**Inductive sensor for parts in feed hoses**

**Who needs it and why**
- Builders of screwdriving, riveting and assembly machines blow small metal parts through plastic hoses.
- They need a signal for each part that passes and for a part that jams.
- The sensor fits on the outside of the hose. The feed line stays closed.

**Use**
- Plastic hoses of 8 to 25 mm outside diameter.
- Fitted and removed with simple hand tools, with no adjustment on site.
- Detects steel balls of 4 mm in an 8 mm hose, 8 mm in a 16 mm hose and 15 mm in a 25 mm hose, at up to 30 m/s.
- Each signal lasts at least 50 ms, for slow controllers. It stays on while a part is jammed.
- No signal from an empty hose at any working temperature.
- Lamps for power and output. The output lamp can be seen from either side of the hose.

**Electrical connection**
- 12 to 30 V DC; PNP output, 150 mA. Survives a reversed supply and a shorted output.
- Male M8 × 1 plug, three poles, to IEC 61076-2-104, for screw and snap cordsets. Pin 1 plus, 3 minus, 4 signal.
- Cordset nuts are up to 10 mm across and must clear the hose. They are tightened to 0.4 N·m.

**Limits**
- At most 90 × 25 × 15 mm with the plug, as hoses run side by side.
- At most 30 g, as it hangs on a flexible hose.
- Cordset pull 50 N; plugging force 25 N; a hand pushing sideways on the plug's mouth, 100 N.
- −20 to +60 °C, metal dust, IP67.

**Business**
- 5,000 a year.
- Middle of the market: cost matters, but a missed part costs the user more.

## Design

## What the hose and the parts demand

A part at 30 m/s crosses a 17 mm sensing zone in 17 / 30,000 = 0.57 ms. The circuit must decide within that time and then hold the output.

The hardest reach is the 25 mm hose, whose centre lies 12.5 mm beyond its near wall. Every millimetre between coil and hose counts.

The plug sets the mechanical loads: 50 N of pull, 25 N of push, 0.4 N·m of torque and 100 N sideways at its mouth. I also allow 100 N of clamping force at each fastening.

## One side of the hose, not round it

| Choice | Taken | Rejected | Why it loses |
|---|---|---|---|
| Coil | half pot core on one side | ring coil | round a 25 mm hose it is wider than the 25 mm limit, and it must split to go on |
| Core | 17 mm across | 12 mm, same proportions | field 15 mm away goes with a²/(a²+z²)^1.5; mean coil radius drops from 5.45 to 3.85 mm, which leaves 55% of the field and 30% of the eddy loss |
| Hose seat | V, 18 mm wide and 0.8 mm deep | 90° V | a 25 mm hose would stand 0.414 × 12.5 = 5.2 mm off the apex; here it is 0.05 mm |
| Fixing | two plastic cable ties | steel bands | a closed metal loop would lie about 4 mm from the core's rim |
| Sealing | filled with resin | gasket and screws | 2.5 mm gasket lands instead of 1.2 mm walls make the bar 22.6 mm wide, and the plug's loads stay on thin walls |

The layout is a 76 × 20 mm bar along the hose, with the plug 9 mm proud of one end. The plug's axis is 6 mm above the underside. A hose in the V reaches up to 0.8 mm, which leaves 5.2 mm for the cordset nut's 5 mm radius.

## Stacking up from the hose to 12 mm

At the centreline the stack is:

- cover, 1 mm, then 0.3 mm of resin, so the core's face is 1.3 mm from the V's apex;
- core, 3.5 mm, with its open side to the hose;
- board, 0.8 mm, glued on the core's back. Its top is at 6.4 mm.

The tie grooves set the height. Parts up to 1.2 mm high under a groove reach 7.6 mm. The neck's inside is at 7.8 mm and its outside at 9 mm. Above it come 1.8 mm for the tie and a 1.2 mm lip, which makes 12 mm. Taller parts, up to 1.9 mm, sit between the grooves.

## Ties that stay put while the fitter works

The grooves are 45 mm apart, so the bar can't swing across the hose. Each is 5.5 mm wide at the sides, for ties of 4.8 × 1.4 mm. Two lips narrow the mouth to 3 mm, so a threaded tie can't lift out.

The neck is 17 mm wide with 4.5 mm corners. A tie round it takes 17 + 2 × 1.4 = 19.8 mm, within the bar's width. Each leg pulls with 50 N, which presses on the rounded corners with 50 / (4.8 × 4.5) = 2.3 MPa. Resin backs the neck.

## The sensing head

The coil has 60 turns of litz wire, ten strands of 0.05 mm. It rings at about 600 kHz, where copper's skin depth is about 0.085 mm, so the strands are fully used. The wire fills 60 × 0.031 = 1.9 mm² of a 3.2 mm² winding space.

Metal in the field damps the oscillation. A controller compares the amplitude with a taught level, drives the PNP output and stretches the pulse to 100 ms. The resin shifts the level, so each sensor is taught after curing, at several temperatures. That removes any adjustment on site.

## A plug that also carries the output lamp

A yellow side-facing LED sits on a tongue of the board that reaches into the plug. It shines into a clear insert, and four 1.7 mm windows in the plug's collar let the light out all round. The tongue enters a one-sided slot in the insert, which fixes the plug's angle.

Three 28 mm leads join pins and board. They pass along the board's underside and loop back into their holes, which gives tweezers and iron room. The core sits 7 mm off centre, toward the free end, about 10 mm clear of these loops. A small ramp inside the first neck makes room for the upper pin's lead.

The plug's collar takes the push. Its knurl, 6.2 mm long in resin, takes pull and torque: 50 / (π × 6 × 6.2) = 0.4 MPa, and 400 / 3 / 117 = 1.1 MPa.

## Making 5,000 a year

| Piece | Material | Process | What it asks of the shape |
|---|---|---|---|
| Housing | PC | injection moulding | open underside, 1° draft, three slides for grooves and plug seat |
| Cover | PC | injection moulding | straight pull, two tapered holes |
| Plug shell | brass C360, nickel plated | turned from bar | chamfered thread ends, drilled windows |
| Plug insert | PC | moulded round the pins | straight pull along the pins |
| Contact pin, 3 | brass C260, gold plated | cold headed | one collar, reduced tail |
| Core | MnZn ferrite | pressed and fired | no undercut along its axis |
| Bobbin | PBT-GF30 | injection moulding | slides for the winding space |
| Coil | copper litz | machine wound | start led out through a flange slot |
| Board | FR4 | etched, reflowed | surface parts on one side |
| Potting | clear epoxy, glass transition at 80 °C or higher | poured under vacuum | inlet and vent at opposite ends |
| Label | polyester film | die cut | round corners |

Bought: a 3 mm green LED for power, the board's surface parts, PTFE-insulated AWG28 leads, and two polyamide ties packed with each sensor.

## Closing it up

1. Glue the green LED under its hole in the upturned housing.
2. Wind the coil, glue the bobbin into the core and the core under the board. Solder the coil's ends and bed them in silicone.
3. Pass the tongue out through the plug's seat, then lower the board onto two pegs and the LED's legs. Solder the legs.
4. Bond the insert into the shell and solder the leads to the pins. Feed the leads through the seat, glue the plug in, solder the leads to the board and tack them.
5. Test, lay the cover on its eight ledges, fill with resin and cure.
6. Teach, test and label.

## Verdict on each target

| Target | Verdict |
|---|---|
| Hoses 8 to 25 mm, line kept closed, hand tools | met: a 25 mm hose touches the V 12.5 × 0.089 = 1.1 mm from its centre, smaller ones nearer; ties are cut to remove it |
| Balls in three hoses | to be tested; I estimate at least 12% added loss on the axis and 3% at the far wall, against a 2% trip level |
| 30 m/s | to be tested; estimated response 0.5 ms of the 0.57 ms available |
| Signal of 50 ms, held during a jam | to be tested; set to 100 ms |
| No false signal, no site adjustment | to be tested over temperature |
| Lamps | windows face both sides; brightness to be tested |
| 12 to 30 V, 150 mA, reversed supply, short | to be tested; laid out for 10 to 35 V and 200 mA |
| M8 plug, 10 mm nut clears the hose | plug drawn to the standard's form, but its sizes must still be checked against the standard and tried in screw and snap cordsets; nut not met: it clears a straight hose by only 0.2 mm, and touches one that bends toward the plug. On a bend, the fitting instructions put the bar on the outer side, where the hose leads away from the nut. The plug's axis must still sit higher, as far as the board's tongue can enter it, with tongue and leads laid out anew |
| 0.4 N·m, 50 N pull | met by calculation in the plug: 1.1 MPa on the knurl, where cast epoxy bears 10 MPa or more in shear; the ties' grip on the hose is to be tested |
| 25 N plugging | met; 8.3 N per pin is 15 MPa under its collar, a third of polycarbonate's yield at 60 °C |
| 100 N sideways | to be tested at 60 °C; I calculate 24 MPa on the plug's seat, see below |
| 90 × 25 × 15 mm | met: 85 × 20 × 13 mm with the LED's dome |
| 30 g | met: about 23 g (15.7 cm³ × 1.2 g/cm³ = 19 g, plus ferrite and brass) |
| −20 to +60 °C, dust, IP67 | to be tested; no open path to the board |
| 5,000 a year, middle price | processes suit the volume; not costed, which must be done before release |

Weak spots, which I accept, the first only once the side push has been tested warm, the third only once the ties' grip has been proved:

- The 100 N side load stresses the brass shank to 920 / 13.5 = 68 MPa where it enters the housing, and the knurl behind it to at most 1060 / 11 = 96 MPa; drawn C360 yields near 300 MPa. The plug is held over 7.8 mm, because 4.8 mm would put about 54 MPa on the ends of that seat, close to what polycarbonate and epoxy bear, and both bear less at 60 °C. Over 7.8 mm the pressure is 100 / (6 × 7.8) + 6 × 100 × 13.1 / (6 × 7.8²) = 24 MPa, about half of polycarbonate's yield at 60 °C. What the epoxy bears at that temperature is to be tested, and holds up release until then.
- The thread has only 1.65 mm of full crest, so cordset nuts engage few turns. At 0.4 N·m a nut pulls with about 400 / (0.2 × 8) = 250 N, which is 250 / (π × 7 × 1.65 / 2) = 14 MPa of shear; brass bears about 200 MPa.
- Only friction stops the bar from turning round the hose or sliding along it. On an 8 mm hose the ties' legs lean inward, so bar and ties together press on it with only about 310 N, and 0.4 N·m needs a coefficient of 400 / (310 × 4) = 0.32; if slick hoses give less, the V needs a rubber facing.
- The leads are formed by hand, and the upper pin's lead has 0.1 to 0.2 mm to spare at its tightest place.
- Teaching at several temperatures costs time, and a potted sensor can't be repaired.

Open point, which the model below doesn't show yet:

- Height of the plug: holds up release, as the nut would rub on a hose that bends even slightly toward it.

design.py (build123d, millimetres) builds the pieces and their assembly, and ends with product, the parts list, where each made piece names the folder of its shop programs. Its other words: bodies: what moves as one, the first standing still; joins: how the copies of a body hold; order: each copy with the way it comes from, and how far; show: about six seconds of the product at work; in_place: wound, tied or threaded where it sits; yearly: how many are made in a year; spec: the ratings, loads, sizes and flows of such a product; harnesses: wires and cables with their ends, holds and runs, cut to length.

FILE: design.py
"""Strap-on inductive tube sensor: a potted bar with an M8 plug. The hose lies under it, along x."""
from functools import cache
from math import copysign, radians, tan

from build123d import *


# Housing
LENGTH, WIDTH, HEIGHT = 76, 20, 12
END_W, END_H, TAPER_L = 17, 10.5, 11
EDGE_R = 0.7
WALL, INNER_R = 1.2, 0.5
DRAFT, SLIDE_DRAFT = 1, 0.6
GROOVE_XS = (-23, 22)  # for cable ties to 4.8 x 1.4
GROOVE_W, MOUTH_W = 5.5, 3
LIP_T = 1.2  # a rounded lip of 1 would not fill
NECK_W, NECK_H, NECK_R = 17, 9, 4.5
TROUGH_W, TROUGH_H = 18, 0.8  # a shallow V centres it on the hose, and leaves room for the cordset's nut
RIB_XS, RIB_T, RIB_Y = (-16, 29), 1, 5.2  # the board's seat
LEDGE_XS, LEDGE_Y = (-29, -16, 16, 29), 7  # the cover's seat
PEG_XYS, PEG_D = ((-16, 0), (29, 0)), 1.4
RAMP_L, RAMP_W, RAMP_H = 1.4, 6, 0.6  # the neck's inner edge is cut back behind the upper pin, for its lead

# Cover: the sensing face
COVER_T, COVER_GAP, COVER_R = 1, 0.2, 0.4
FILL_XYS, FILL_D, FILL_TAPER = ((-30, 4), (30, 4)), 4, 20  # inlet and vent; the resin in them rivets the cover

# Plug: M8 x 1 male, 3 poles, snap and screw form, IEC 61076-2-104; lengths run from its mouth
PLUG_L, PLUG_Z = 9, 6
CUP_D, MOUTH_C = 5.3, 0.25
CUP_L = 6
NOSE_D, NOSE_L, NOSE_C = 6.5, 1.7, 0.15
WAIST_D, WAIST_X = 6.2, 2.1
THREAD_D, PITCH, THREAD_FROM, THREAD_TO = 8, 1, 2.9, 6.1
COLLAR_D, COLLAR_END = 6.7, PLUG_L + 0.2
WINDOW_D, WINDOW_X, WINDOWS, WINDOW_TURN = 1.7, 7.4, 4, 45
SHANK_D, SHANK_END = 6.2, 10.6
KNURL_D, SHELL_L, SHANK_C = 6, 17, 0.2  # the knurl's crests rise to the shank's size; the resin holds them, long enough for a side push
SEAT_D, SPOT_D = SHANK_D + 0.1, COLLAR_D + 0.2  # a glued slip fit behind a square spot face
INSERT_D, INSERT_END, INSERT_C = CUP_D - 0.06, 9, 0.15  # bonded all round
REAR_D = 5  # the shell's bore behind the insert's shoulder
KEY_L, KEY_PLAY, KEY_LEAD = 0.8, 0.15, 0.1  # the insert's slot for the board's tongue
PIN_D, PIN_CIRCLE, PIN_X, PIN_TIP_R = 1, 3.4, 0.5, 0.4
PIN_ANGLES = {"1": 90, "3": 270, "4": 180}  # plus, minus, signal
PIN_L, PIN_COLLAR_D, PIN_COLLAR_L, PIN_COLLAR_X = 18.5, 1.3, 0.8, 6.5  # the tails end 2 behind the shell and 1 short of the neck
TAIL_D, TAIL_X, TAIL_CONE = 0.6, 7.6, 0.4  # the solder tail clears the yellow lamp's terminals

# Sensing head: a half pot core, open toward the hose
CORE_X = 7
CORE_D, CORE_W, CORE_H, CORE_BACK = 17, 16.2, 3.5, 0.8  # two flats clear the side walls
CORE_BORE, CORE_POST, CORE_SLOT, CORE_C = 14.4, 6, 3, 0.2
CORE_GAP = 0.3  # to the cover: room for the glue line and the ferrite's scatter
BOBBIN_D, BOBBIN_H, BOBBIN_BORE, HUB_D = 14, 2.7, 6.2, 7.9
FLANGE_T, RIM_T = 0.85, 0.8  # at the hub and at the rim
START_SLOT = 1  # in the upper flange: the winding's start runs out through it, clear of the turns
COIL_H = BOBBIN_H - 2 * FLANGE_T
COIL_D, TURNS, STRANDS, WIRE_D, LITZ_D = 13.9, 60, 10, 0.05, 0.2  # litz wire, about 120 microhenries

# Green lamp: a 3 mm leaded LED
LED_X, LED_Y, LED_TOP = -31, -5.1, 13
LED_D, LED_H, LED_PLAY = 3, 5.2, 0.2
LED_FLANGE_D, LED_FLANGE_H, LEG_W, LEG_L, LEG_PITCH = 3.8, 1, 0.5, 2.8, 2.54  # legs cropped
BOSS_R = 2.7  # the flange's seat, in the corner under the roof

# Board
BOARD_FROM, BOARD_TO, BOARD_W, BOARD_T, BOARD_R = -33.5, 31, 12.5, 0.8, 1
NOTCH_Y, NOTCH_TO = -3.4, -24  # clears the plug and its leads
TONGUE_FROM, TONGUE_Y, TONGUE_W = -38.6, 0.75, 3  # carries the yellow lamp into the plug, between the pins
PEG_HOLES = dict(zip(PEG_XYS, (1.7, 2.1)))  # the far one leaves room for the housing's shrinkage
LEAD_HOLE, COIL_HOLE, LEG_HOLE = 0.6, 0.5, 0.9  # a lead's hole takes its strands but not its insulation
LEAD_XYS = {"1": (-21.5, 3), "3": (-21.5, 0), "4": (-21.5, -2.5)}
COIL_XYS = [(CORE_X + CORE_D / 2 + 1.5, y) for y in (1, -1)]
LEG_XYS = [(LED_X + side * LEG_PITCH / 2, LED_Y) for side in (-1, 1)]
# Its surface parts by package: (length, width, height), {reference: (x, y, turn)}
PARTS = {
    "R_0603": ((2.5, 1, 0.6), {
        "R1": (-1, -4.6, 180), "R2": (2.8, -4.6, 180), "R3": (2.8, -3, 0), "R4": (6.6, 4.6, 0), "R6": (16.6, -4.6, 0), "R7": (9.4, 3.1, 270),
        "R8": (9.4, 0, 270), "R9": (24.4, 4.2, 180), "R10": (20.8, 4.2, 180), "R12": (-1, -3, 0), "R13": (-1, -1.4, 0), "R15": (-8, 0.7, 0),
        "R16": (24.4, 2.2, 180), "R17": (-4.8, 0.7, 180), "R18": (24.4, 0.2, 0)}),
    "C_0603": ((2.5, 1, 0.8), {
        "C3": (6.6, 1.4, 180), "C4": (6.6, 3, 180), "C5": (2.8, -1.4, 0), "C6": (24.4, -1.8, 0), "C7": (13.4, -4.6, 0), "C10": (10.2, -4.6, 0)}),
    "C_0805": ((3, 1.5, 1.2), {"C1": (-1.2, 0.5, 0), "C2": (2.8, 4.4, 0)}),
    "R_1206": ((4.1, 1.8, 0.9), {"R14": (-12.4, 1.5, 0)}),
    "SOD-123F": ((4, 1.8, 1.1), {"D1": (-17.8, 3.4, 180), "D2": (-12.4, 4.1, 0), "D5": (-17.8, -3.4, 180)}),
    "SOT-23": ((3.4, 3, 1.2), {"Q1": (2.8, 1.3, 0), "Q4": (-6.6, 3.4, 90), "Q5": (6.6, -2.6, 0), "Q6": (20.4, 0, 180), "U1": (-1.6, 3.5, 180)}),
    "SOT-89": ((5.2, 4.5, 1.5), {"Q2": (-6, -2.8, 180), "Q3": (-11.8, -2.7, 180)}),
    "SO-8": ((7, 5, 1.9), {"U2": (13.2, 0, 90)}),
    "Side LED": ((1.9, 1.8, 0.6), {"D6": (TONGUE_FROM + 1.7, TONGUE_Y, 90)}),  # yellow, it shines into the insert just behind the windows
}

# Plug leads, with the pins and colours of IEC 60947-5-2. Pin: (net, colour, amps)
LEADS = {"1": ("VIN", "brown", 0.215), "3": ("GND", "blue", 0.015), "4": ("OUT", "black", 0.2)}
LEAD_WIRE, LEAD_D, BARE_D, BEND_R = "AWG28 PTFE", 0.8, 0.4, 2  # etched, so that the resin bonds to it
LEAD_L, STAND_OFF = 28, 1  # each between its joints, and its straight end under the board
LAP_L, LAP_SIDES = 1.5, {"1": (0, 1, 0), "3": (0, -1, 0), "4": (0, 0, -1)}  # a joint lies beside its tail, clear of tongue and lamp
KNEE_X, DROP_Y = -25.7, 5  # where they turn aside, and where the upper pin's lead comes down beside the tongue
TURN_X, TURN_Z, LANE_YS = -23, 4, {"1": 5.8, "3": -1.25, "4": -5.8}  # where they turn to pass the row of holes
TACK_X, TACK_LS = -18, {"1": 14, "3": 10, "4": 12}  # the glue on the board, and the length of lead up to it
LOOPS = {"1": (-14.5, -14.5, 2.5), "3": (-12.3, -12.8, 2.5), "4": (-13.5, -13.5, -2.5)}  # the slack's two corners: x, then x and y

# Coil ends: the winding's own litz wire
COIL_AMPS, COIL_END_LS = 0.003, {"finish": 8, "start": 10}  # up to the silicone; the outer turns are grounded and screen the rest
CUSHION_X, CUSHION_Y, CUSHION_L = 18.5, -3.5, 5  # the silicone on the board
PAIR_L, PAIR_X, PAIR_Z = 12, 21.5, 3  # the twisted pair's loop from there to its holes

# Label
LABEL_X, LABEL_L, LABEL_W, LABEL_R, LABEL_T = 0, 22, 18, 1, 0.1

# Places
CORE_Z = TROUGH_H + COVER_T + CORE_GAP
BOARD_Z = CORE_Z + CORE_H
LED_Z = LED_TOP - LED_H
LANE_Z = BOARD_Z - LEAD_D / 2
LOOP_Z = BOARD_Z - STAND_OFF - BEND_R
BOBBIN_Z = BOARD_Z - CORE_BACK - BOBBIN_H
PLUG_AT = Pos(-LENGTH / 2 - PLUG_L, 0, PLUG_Z)
PIN_ATS = {n: Rot(a, 0, 0) * Pos(PIN_X, PIN_CIRCLE / 2, 0) for n, a in PIN_ANGLES.items()}
BOARD_AT = Pos(0, 0, BOARD_Z)
CORE_AT = Pos(CORE_X, 0, CORE_Z)
BOBBIN_AT = Pos(CORE_X, 0, BOBBIN_Z)
COIL_AT = Pos(CORE_X, 0, BOBBIN_Z + FLANGE_T)
LED_AT = Pos(LED_X, LED_Y, LED_Z)
ON_FLOOR = (Align.CENTER, Align.CENTER, Align.MIN)
ALONG = [1, 0, 0]


def tapered(size, end, inset):
    """The bar's plan, or its side view mirrored about the floor, drawn in by inset."""
    with BuildSketch() as outline:
        half = [(-LENGTH / 2, -end / 2), (TAPER_L - LENGTH / 2, -size / 2), (LENGTH / 2 - TAPER_L, -size / 2), (LENGTH / 2, -end / 2)]
        Polygon(*half, *[(-x, -y) for x, y in half], align=None)
        if inset:
            offset(amount=-inset, kind=Kind.INTERSECTION)
    return outline.sketch


def blocks(inset, gap, radius):
    """The middle and the two tapered ends, gap apart at the grooves, with rounded edges."""
    plan, side = tapered(WIDTH, END_W, inset), tapered(2 * HEIGHT, 2 * END_H, inset)
    with BuildPart() as bar:
        with BuildSketch():
            add(plan)
            with Locations([(x, 0) for x in GROOVE_XS]):
                Rectangle(gap, 2 * WIDTH, mode=Mode.SUBTRACT)
        extrude(amount=HEIGHT + 1, taper=DRAFT)
        with BuildSketch(Plane.XZ):
            add(side)
        extrude(amount=WIDTH, both=True, mode=Mode.INTERSECT)
        fillet(bar.edges().filter_by(lambda e: e.center().Z > 0), radius)
    return bar.part


def neck(inset):
    """The waist that a tie runs round; its crown is the draft for the side slides."""
    half, high, lean = NECK_W / 2 - inset, NECK_H - inset, tan(radians(DRAFT))
    with BuildPart() as waist:
        with BuildSketch(Plane.YZ) as section:
            shoulder = (half - high * lean, high - half * lean)
            Polygon((-half, 0), (half, 0), shoulder, (0, high), (-shoulder[0], shoulder[1]), align=None)
            fillet(section.vertices().group_by(Axis.Y)[1], NECK_R - inset)
        extrude(amount=LENGTH / 2 - TAPER_L / 2, both=True)
    return waist.part


def channels(reach=WIDTH / 2):
    """The room of both tie grooves under their lips, as the side slides form it."""
    grow = (reach - WIDTH / 2) * tan(radians(SLIDE_DRAFT))
    with BuildPart() as half:
        with BuildSketch(Plane.XZ.offset(reach)):
            with Locations([(x, 0) for x in GROOVE_XS]):
                Rectangle(GROOVE_W + 2 * grow, 2 * (HEIGHT - LIP_T + grow))
        extrude(amount=-reach, taper=SLIDE_DRAFT)
    return half.part


@cache
def below(lift=0):
    """All that lies under the hose face, when that is raised by lift."""
    with BuildPart() as under:
        with BuildSketch(Plane.YZ):
            half = [(-2 * WIDTH, -2 * HEIGHT), (-2 * WIDTH, lift), (-TROUGH_W / 2, lift)]
            Polygon(*[(-y, z) for y, z in half], (0, TROUGH_H + lift), *reversed(half), align=None)
        extrude(amount=LENGTH, both=True)
    return under.part


@cache
def outside():
    """The housing before it is hollowed."""
    bar = blocks(0, MOUTH_W - 2 * (HEIGHT - LIP_T) * tan(radians(DRAFT)), EDGE_R)
    groove, waist = channels(), neck(0)
    with BuildPart() as body:
        add(bar)
        add([groove, groove.mirror(Plane.XZ)], mode=Mode.SUBTRACT)
        add(waist)
    return body.part


@cache
def room():
    """The hollow, open toward the hose."""
    bar, waist = blocks(WALL, GROOVE_W + 2 * WALL, INNER_R), neck(WALL)
    with BuildPart() as hollow:
        add(bar)
        add(waist)
        with BuildSketch(Plane.XZ):
            with Locations((GROOVE_XS[0] - GROOVE_W / 2 - WALL, NECK_H - WALL)):
                Polygon((-WALL, -RAMP_H), (2 * RAMP_L, -RAMP_H), (0, RAMP_H), (-WALL, RAMP_H), align=None)
        extrude(amount=RAMP_W / 2, both=True)
    return hollow.part


def seat(reach=0):
    """The plug's seat and the spot face for its collar, as the end slide forms them."""
    with BuildPart() as pin:
        with BuildSketch(Plane.YZ.offset(COLLAR_END)):
            Circle(SPOT_D / 2)
        extrude(amount=PLUG_L - COLLAR_END - reach)
        with BuildSketch(Plane.YZ.offset(COLLAR_END)):
            Circle(SEAT_D / 2)
        extrude(amount=2 * WALL)
    return PLUG_AT * pin.part


@cache
def make_housing():
    body, hollow, seat_z = outside(), room(), BOARD_Z + BOARD_T
    trough, cover_room, plug_seat = below(), below(COVER_T), seat()
    with BuildPart() as seats:
        for z, xs, y in ((seat_z, RIB_XS, RIB_Y), (0, LEDGE_XS, LEDGE_Y)):
            with BuildSketch(Plane.XY.offset(z)):
                with Locations([(x, side * (y + WIDTH / 2)) for x in xs for side in (-1, 1)]):
                    Rectangle(RIB_T + 2 * z * tan(radians(SLIDE_DRAFT)), WIDTH)
            extrude(amount=HEIGHT, taper=-SLIDE_DRAFT)
        with BuildSketch(Plane.XY.offset(BOARD_Z)):
            with Locations(*PEG_XYS):
                Circle(PEG_D / 2)
        extrude(amount=HEIGHT, taper=-DRAFT)
        with BuildSketch(Plane.XY.offset(LED_Z + LED_FLANGE_H)):
            with Locations((LED_X + BOSS_R, LED_Y + BOSS_R)):
                RectangleRounded(TAPER_L, TAPER_L, BOSS_R, align=Align.MAX)
        extrude(amount=HEIGHT, taper=-DRAFT)
        add(cover_room, mode=Mode.SUBTRACT)
        add(hollow, mode=Mode.INTERSECT)
    with BuildPart() as housing:
        add(body)
        add(hollow, mode=Mode.SUBTRACT)
        add(seats.part)
        add([trough, plug_seat], mode=Mode.SUBTRACT)
        with Locations(LED_AT):
            Cylinder((LED_D + LED_PLAY) / 2, HEIGHT, align=ON_FLOOR, mode=Mode.SUBTRACT)
    return housing.part


@cache
def make_cover():
    inset = WALL + COVER_GAP
    plan, outer, inner = tapered(WIDTH, END_W, inset), below(), below(COVER_T)
    with BuildPart() as cover:
        with BuildSketch() as outline:
            add(plan)
            with Locations([(x, side * NECK_W) for x in GROOVE_XS for side in (-1, 1)]):
                Rectangle(GROOVE_W + 2 * inset, NECK_W + 2 * inset, mode=Mode.SUBTRACT)
            fillet(outline.vertices(), COVER_R)
        extrude(amount=CORE_Z)
        add(inner, mode=Mode.INTERSECT)
        add(outer, mode=Mode.SUBTRACT)
        with BuildSketch():
            with Locations(*FILL_XYS):
                Circle(FILL_D / 2)
        extrude(amount=CORE_Z, taper=FILL_TAPER, mode=Mode.SUBTRACT)
    return cover.part


def shell_contour():
    """The plug shell's outside as (length, radius), from the mouth to the end of the knurl."""
    nose, waist, crest, collar, shank, knurl = (d / 2 for d in (NOSE_D, WAIST_D, THREAD_D, COLLAR_D, SHANK_D, KNURL_D))
    return [(0, nose - NOSE_C), (NOSE_C, nose), (NOSE_L, nose), (WAIST_X, waist), (THREAD_FROM, waist),
            (THREAD_FROM + crest - waist, crest), (THREAD_TO - crest + collar, crest), (THREAD_TO, collar),
            (COLLAR_END, collar), (COLLAR_END, shank), (SHANK_END, shank), (SHANK_END, knurl),
            (SHELL_L - SHANK_C, knurl), (SHELL_L, knurl - SHANK_C)]


def shell_bore():
    """The shell's inside, from the mouth to the cone that the insert's chamfer lies on."""
    cone = [(INSERT_END - INSERT_C + (INSERT_D - d) / 2, d / 2) for d in (CUP_D, REAR_D)]
    return [(0, CUP_D / 2 + MOUTH_C), (MOUTH_C, CUP_D / 2), *cone]


WINDOW_PLANES = [Plane((WINDOW_X, 0, 0), z_dir=Vector(0, 1, 0).rotate(Axis.X, WINDOW_TURN + k * 360 / WINDOWS)) for k in range(WINDOWS)]


@cache
def make_plug_shell():
    with BuildPart() as shell:
        with BuildSketch():
            Polygon(*shell_contour(), (SHELL_L, REAR_D / 2), *reversed(shell_bore()), align=None)
        revolve(axis=Axis.X)
        with Locations(*WINDOW_PLANES):
            Cylinder(WINDOW_D / 2, THREAD_D, align=ON_FLOOR, mode=Mode.SUBTRACT)
    return shell.part


@cache
def make_contact_pin():
    with BuildPart() as pin:
        with BuildSketch() as section:
            Polygon((0, 0), (PIN_L, 0), (PIN_L, TAIL_D / 2), (TAIL_X + TAIL_CONE, TAIL_D / 2), (TAIL_X, PIN_D / 2), (0, PIN_D / 2), align=None)
            fillet(section.vertices().group_by(Axis.X)[0].sort_by(Axis.Y)[-1], PIN_TIP_R)
            with Locations((PIN_COLLAR_X, 0)):
                Rectangle(PIN_COLLAR_L, PIN_COLLAR_D / 2, align=Align.MIN)
        revolve(axis=Axis.X)
    return pin.part


@cache
def make_plug_insert():
    """Moulded round the pins; it spreads the yellow light to the windows, and its slot keys the plug to the board."""
    pin = make_contact_pin()
    with BuildPart() as insert:
        with BuildSketch(Plane.YZ.offset(CUP_L)):
            Circle(INSERT_D / 2)
        extrude(amount=INSERT_END - CUP_L)
        chamfer(insert.edges().group_by(Axis.X)[-1], INSERT_C)
        with BuildSketch(Plane.XZ.offset(TONGUE_W / 2 + KEY_PLAY - TONGUE_Y)):
            half = [(INSERT_END - KEY_L, (BOARD_T + KEY_PLAY) / 2), (INSERT_END, (BOARD_T + KEY_PLAY) / 2 + KEY_LEAD)]
            Polygon(*[(x, -z) for x, z in half], *reversed(half), align=None)
        extrude(amount=-INSERT_D, mode=Mode.SUBTRACT)
        add([at * pin for at in PIN_ATS.values()], mode=Mode.SUBTRACT)
    return insert.part


@cache
def make_core():
    with BuildPart() as core:
        Cylinder(CORE_D / 2, CORE_H, align=ON_FLOOR)
        chamfer(core.edges().group_by(Axis.Z)[-1], CORE_C)
        Box(CORE_D, CORE_W, CORE_H, align=ON_FLOOR, mode=Mode.INTERSECT)
        with BuildSketch():
            Circle(CORE_BORE / 2)
            Rectangle(2 * CORE_D, CORE_SLOT)
            Circle(CORE_POST / 2, mode=Mode.SUBTRACT)
        extrude(amount=CORE_H - CORE_BACK, mode=Mode.SUBTRACT)
    return core.part


@cache
def make_bobbin():
    with BuildPart() as bobbin:
        with BuildSketch(Plane.XZ):
            half = [(BOBBIN_BORE / 2, 0), (BOBBIN_D / 2, 0), (BOBBIN_D / 2, RIM_T), (HUB_D / 2, FLANGE_T)]
            Polygon(*half, *[(r, BOBBIN_H - z) for r, z in reversed(half)], align=None)
        revolve(axis=Axis.Z)
        with BuildSketch(Plane.XY.offset(BOBBIN_H)):
            with Locations((HUB_D / 2, 0)):
                Rectangle(BOBBIN_D, START_SLOT, align=(Align.MIN, Align.CENTER))
        extrude(amount=-FLANGE_T, mode=Mode.SUBTRACT)
    return bobbin.part


@cache
def make_coil():
    with BuildPart() as coil:
        with BuildSketch():
            Circle(COIL_D / 2)
            Circle(HUB_D / 2, mode=Mode.SUBTRACT)
        extrude(amount=COIL_H)
    return coil.part


@cache
def make_board():
    with BuildPart() as board:
        with BuildSketch() as outline:
            with Locations((BOARD_FROM, 0)):
                Rectangle(BOARD_TO - BOARD_FROM, BOARD_W, align=(Align.MIN, Align.CENTER))
            with Locations((NOTCH_TO, NOTCH_Y)):
                Rectangle(LENGTH, BOARD_W, align=(Align.MAX, Align.MIN), mode=Mode.SUBTRACT)
            with Locations((NOTCH_TO, TONGUE_Y)):
                Rectangle(NOTCH_TO - TONGUE_FROM, TONGUE_W, align=(Align.MAX, Align.CENTER))
            fillet(outline.vertices(), BOARD_R)
        extrude(amount=BOARD_T)
        for xy, d in PEG_HOLES.items():
            with Locations(xy):
                Hole(d / 2)
        for xys, d in ((LEAD_XYS.values(), LEAD_HOLE), (COIL_XYS, COIL_HOLE), (LEG_XYS, LEG_HOLE)):
            with Locations(*xys):
                Hole(d / 2)
    return board.part


@cache
def make_green_led():
    with BuildPart() as led:
        Cylinder(LED_FLANGE_D / 2, LED_FLANGE_H, align=ON_FLOOR)
        Cylinder(LED_D / 2, LED_H - LED_D / 2, align=ON_FLOOR)
        with Locations((0, 0, LED_H - LED_D / 2)):
            Sphere(LED_D / 2)
        with BuildSketch():
            with GridLocations(LEG_PITCH, 0, 2, 1):
                Rectangle(LEG_W, LEG_W)
        extrude(amount=-LEG_L)
    return led.part


@cache
def make_potting():
    """Clear resin, which fills the closed housing and the plug's shank, the gap round the cover and its two holes."""
    hollow, trough = room(), below()
    wetted = [make_housing(), make_cover(), BOARD_AT * make_board(), CORE_AT * make_core(), LED_AT * make_green_led(),
              PLUG_AT * make_plug_shell(), PLUG_AT * make_plug_insert(), *[PLUG_AT * at * make_contact_pin() for at in PIN_ATS.values()]]
    with BuildPart() as potting:
        add(hollow)  # the resin wets the wires and their glue; their room is not taken out
        add(trough, mode=Mode.SUBTRACT)
        with BuildSketch(Plane.YZ.offset(INSERT_END - PLUG_L - LENGTH / 2)):
            with Locations((0, PLUG_Z)):
                Circle(REAR_D / 2)
        extrude(amount=2 * WALL)
        with Locations(LED_AT * Pos(0, 0, LED_FLANGE_H)):  # the lamp's flange keeps it out of the hole
            Cylinder(LED_FLANGE_D / 2, LED_H, align=ON_FLOOR, mode=Mode.SUBTRACT)
        for piece in wetted:
            add(piece, mode=Mode.SUBTRACT)
        with Locations(CORE_AT):  # the resin that soaks in round bobbin and coil is left out
            Cylinder(CORE_BORE / 2, CORE_H, align=ON_FLOOR, mode=Mode.SUBTRACT)
        for size, places in PARTS.values():  # the resin wets each part; its room is drawn as a box
            with Locations([Pos(x, y, BOARD_Z + BOARD_T) * Rot(0, 0, turn) for x, y, turn in places.values()]):
                Box(*size, align=ON_FLOOR, mode=Mode.SUBTRACT)
    return potting.part


@cache
def make_label():
    with BuildPart() as label:
        with BuildSketch():
            RectangleRounded(LABEL_L, LABEL_W, LABEL_R)
        extrude(amount=LABEL_T)
    return label.part


def plug_lead(n, pin):
    """From a pin's tail along the board's underside, past its hole, round a loop and up into the hole."""
    (net, colour, amps), lane, (far, *back) = LEADS[n], LANE_YS[n], LOOPS[n]
    lap = (PLUG_AT * PIN_ATS[n] * Pos(PIN_L - LAP_L / 2)).position + Vector(LAP_SIDES[n]) * (TAIL_D + BARE_D) / 2
    drop = [[KNEE_X, DROP_Y, PLUG_Z]] if lap.Z > PLUG_Z else []
    way = [[KNEE_X, lap.Y, lap.Z], *drop, [TURN_X, lane, TURN_Z]]
    loop = [[far, lane, LANE_Z], [*back, LOOP_Z], [*LEAD_XYS[n], LOOP_Z]]
    return {"name": f"{colour.title()} lead", "after": "@contacts",
            "ends": {"tail": {"on": pin, "by": "solder", "at": list(lap), "out": ALONG},
                     "board": {"board": "Board-1", "ref": f"J{n}", "after": "@plug"}},
            # UV acrylate keeps the lead off the ledges and the cover until the resin has cured
            "holds": {"tack": {"by": "glue", "on": "Board-1", "at": [TACK_X, lane, LANE_Z], "along": ALONG, "after": "@plug"}},
            "runs": [{"via": ["tail", TACK_LS[n], *way, "tack", LEAD_L - TACK_LS[n], *loop, "board"], "dressed": True}],
            "wires": [[net, "tail.1", "board.1", f"{LEAD_WIRE} {colour}", amps]]}


def coil_ends():
    """Both ends leave by the core's slot and turn aside onto the board; twisted, they loop back into their holes."""
    slot_z, pair_z, knee_x = BOBBIN_Z + BOBBIN_H - FLANGE_T + LITZ_D, BOARD_Z - LITZ_D, CUSHION_X - CUSHION_L / 2
    exits = {"finish": [CORE_X + COIL_D / 2, 0, BOBBIN_Z + BOBBIN_H / 2], "start": [CORE_X + HUB_D / 2 + LITZ_D, 0, slot_z]}
    loop = [[PAIR_X, CUSHION_Y, pair_z], [PAIR_X, 0, PAIR_Z], [COIL_XYS[0][0], 0, PAIR_Z]]
    return {"name": "Coil ends", "after": "@head",
            "ends": {**{end: {"on": "Coil-1", "by": "lead", "at": at, "out": ALONG} for end, at in exits.items()},
                     "board": {"board": "Board-1", "ref": "L1"}},
            # Neutral-cure silicone, spread from the slot to the joints, so that the hard resin can't tear the strands
            "holds": {"cushion": {"by": "glue", "on": "Board-1", "at": [CUSHION_X, CUSHION_Y, pair_z], "along": ALONG}},
            "runs": [*[{"via": [end, COIL_END_LS[end], [knee_x, y, z], [knee_x, CUSHION_Y, pair_z], "cushion"], "dressed": True}
                       for end, (_, y, z) in exits.items()],
                     {"via": ["cushion", PAIR_L, *loop, "board"], "dressed": True, "cover": "twisted"}],
            "cables": [{"kind": "1x0.02 orange litz wire", "d": LITZ_D, "from": end, "to": "board", "cores": [[net, "1", pad, "orange", COIL_AMPS]]}
                       for end, net, pad in (("finish", "GND", "1"), ("start", "TANK", "2"))]}


if __name__ == "__main__":
    assembly = Compound(children=[
        Location() * make_housing(),  # Housing-1
        Location() * make_cover(),  # Cover-1
        PLUG_AT * make_plug_shell(),  # Plug shell-1
        PLUG_AT * make_plug_insert(),  # Plug insert-1
        *[PLUG_AT * at * make_contact_pin() for at in PIN_ATS.values()],  # Contact pin
        BOARD_AT * make_board(),  # Board-1
        CORE_AT * make_core(),  # Core-1
        BOBBIN_AT * make_bobbin(),  # Bobbin-1
        COIL_AT * make_coil(),  # Coil-1
        LED_AT * make_green_led(),  # Green LED-1
        Location() * make_potting(),  # Potting-1
        Pos(LABEL_X, 0, HEIGHT) * make_label(),  # Label-1
    ])

BLUE = "#1f74c0 plastic"
PINS = [f"Contact pin-{k + 1}" for k in range(len(PIN_ATS))]
UNDER = [0, 0, -1]

product = {
    "name": "Inductive tube sensor",
    "yearly": 5000,
    "pieces": {
        "Housing": {"folder": "housing", "material": "PC", "finish": BLUE},
        "Cover": {"folder": "cover", "material": "PC", "finish": BLUE},
        "Plug shell": {"folder": "plug_shell", "material": "brass C360", "finish": "nickel",
                       "threads": [{"male": True, "d": THREAD_D, "pitch": PITCH, "from": [THREAD_FROM, 0, 0], "to": [THREAD_TO, 0, 0]}]},
        "Plug insert": {"folder": "plug_insert", "material": "PC", "finish": "clear grey"},
        "Contact pin": {"folder": "contact_pin", "material": "brass C260", "finish": "gold"},
        "Board": {"folder": "board", "material": "FR4", "finish": "green"},
        "Core": {"folder": "core", "material": "ceramic ferrite MnZn", "finish": "dark grey"},
        "Bobbin": {"folder": "bobbin", "material": "PBT-GF30", "finish": "black plastic"},
        "Coil": {"folder": "coil", "material": "copper winding", "finish": "copper"},
        "Green LED": {"bought": "LED 3 mm with cropped legs", "finish": "clear green", "material": "epoxy", "grams": 0.1},
        "Potting": {"folder": "potting", "material": "cast epoxy", "finish": "clear"},
        "Label": {"folder": "label", "material": "polyester film", "finish": "white plastic"},
    },
    "bodies": {"sensor": ["Housing-1"]},
    "joins": [
        *[["Plug insert-1", pin, "overmould"] for pin in PINS],
        ["Plug insert-1", "Plug shell-1", "glue"],  # clear epoxy, fed in at the windows: it seals them from the cup
        ["Plug shell-1", "Housing-1", "glue"],
        ["Green LED-1", "Housing-1", "glue"],
        ["Board-1", "Housing-1", "glue"],
        ["Coil-1", "Bobbin-1", "glue"],  # wound on and varnished
        ["Bobbin-1", "Core-1", "glue"],
        ["Core-1", "Board-1", "glue"],
        ["Green LED-1", "Board-1", "solder"],
        # The resin's own bond as it cures
        *[["Potting-1", wetted, "glue"] for wetted in ("Housing-1", "Cover-1", "Board-1", "Core-1", "Green LED-1", "Plug shell-1", "Plug insert-1", *PINS)],
        ["Label-1", "Housing-1", "glue"],
    ],
    "harnesses": [*[plug_lead(n, pin) for n, pin in zip(PIN_ATS, PINS)], coil_ends()],
    "order": [
        {"put": ["Housing-1"]},
        {"put": ["Green LED-1"], "from": UNDER, "travel": 20},  # its flange is glued on the boss, which shuts the hole
        {"group": "winding", "steps": [
            {"put": ["Bobbin-1"]},
            {"put": ["Coil-1"], "in_place": "wound"}]},
        {"group": "head", "steps": [
            {"put": ["Core-1"]},
            {"put": ["@winding"], "from": UNDER, "travel": 10}]},
        {"group": "electronics", "steps": [  # the coil's ends are soldered and cushioned on the bench
            {"put": ["Board-1"]},
            {"put": ["@head"], "from": UNDER, "travel": 10}]},
        # The tongue goes out through the plug's seat; then the board drops on its pegs and the lamp's legs
        {"put": ["@electronics"], "path": [[0, 0, -1.6], [2, 0, 0], [0, 0, -15]]},
        {"group": "contacts", "steps": [  # the pins stand in the mould and the insert is shot round them
            {"put": ["Plug insert-1"]},
            {"put": PINS, "from": [1, 0, 0], "travel": 20}]},
        {"group": "plug", "steps": [  # the three leads are soldered to the tails on the bench
            {"put": ["Plug shell-1"]},
            {"put": ["@contacts"], "from": [-1, 0, 0], "travel": 20}]},
        # The leads go through the seat ahead of the plug; they are soldered into the board from the open side, laid flat and tacked
        {"put": ["@plug"], "from": [-1, 0, 0], "travel": 15},
        {"put": ["Cover-1"], "from": UNDER, "travel": 10},  # dry, on its ledges
        {"put": ["Potting-1"], "in_place": "poured"},  # a nest clamps cover and plug; the switching point is taught after the cure
        {"put": ["Label-1"], "from": [0, 0, 1], "travel": 10},
    ],
    "show": [{"light": False, "seconds": 1}, {"light": True, "seconds": 2}, {"light": False, "seconds": 1}, {"light": True, "seconds": 2}],
    "spec": {
        "size": [LENGTH + PLUG_L, WIDTH, LED_TOP], "grams": 23, "ip": 67,
        "volts": 24, "watts": 0.7,  # it runs on 10 to 35 V; the watts are its own loss at 35 V with 200 mA switched
        "mates": [["Plug shell-1", "M8x1"]],
        "loads": [{"on": "Plug shell-1", "newtons": 50, "way": [-1, 0, 0]},  # a pull on the cordset
                  {"on": "Plug shell-1", "newtons": 100, "way": [0, 1, 0], "at": list(PLUG_AT.position)},  # a hand against the plug
                  # Both legs of each cable tie; ties and hose are fitted on site and left out
                  *[{"on": "Housing-1", "newtons": 100, "way": UNDER, "at": [x, 0, NECK_H]} for x in GROOVE_XS]],
    },
}
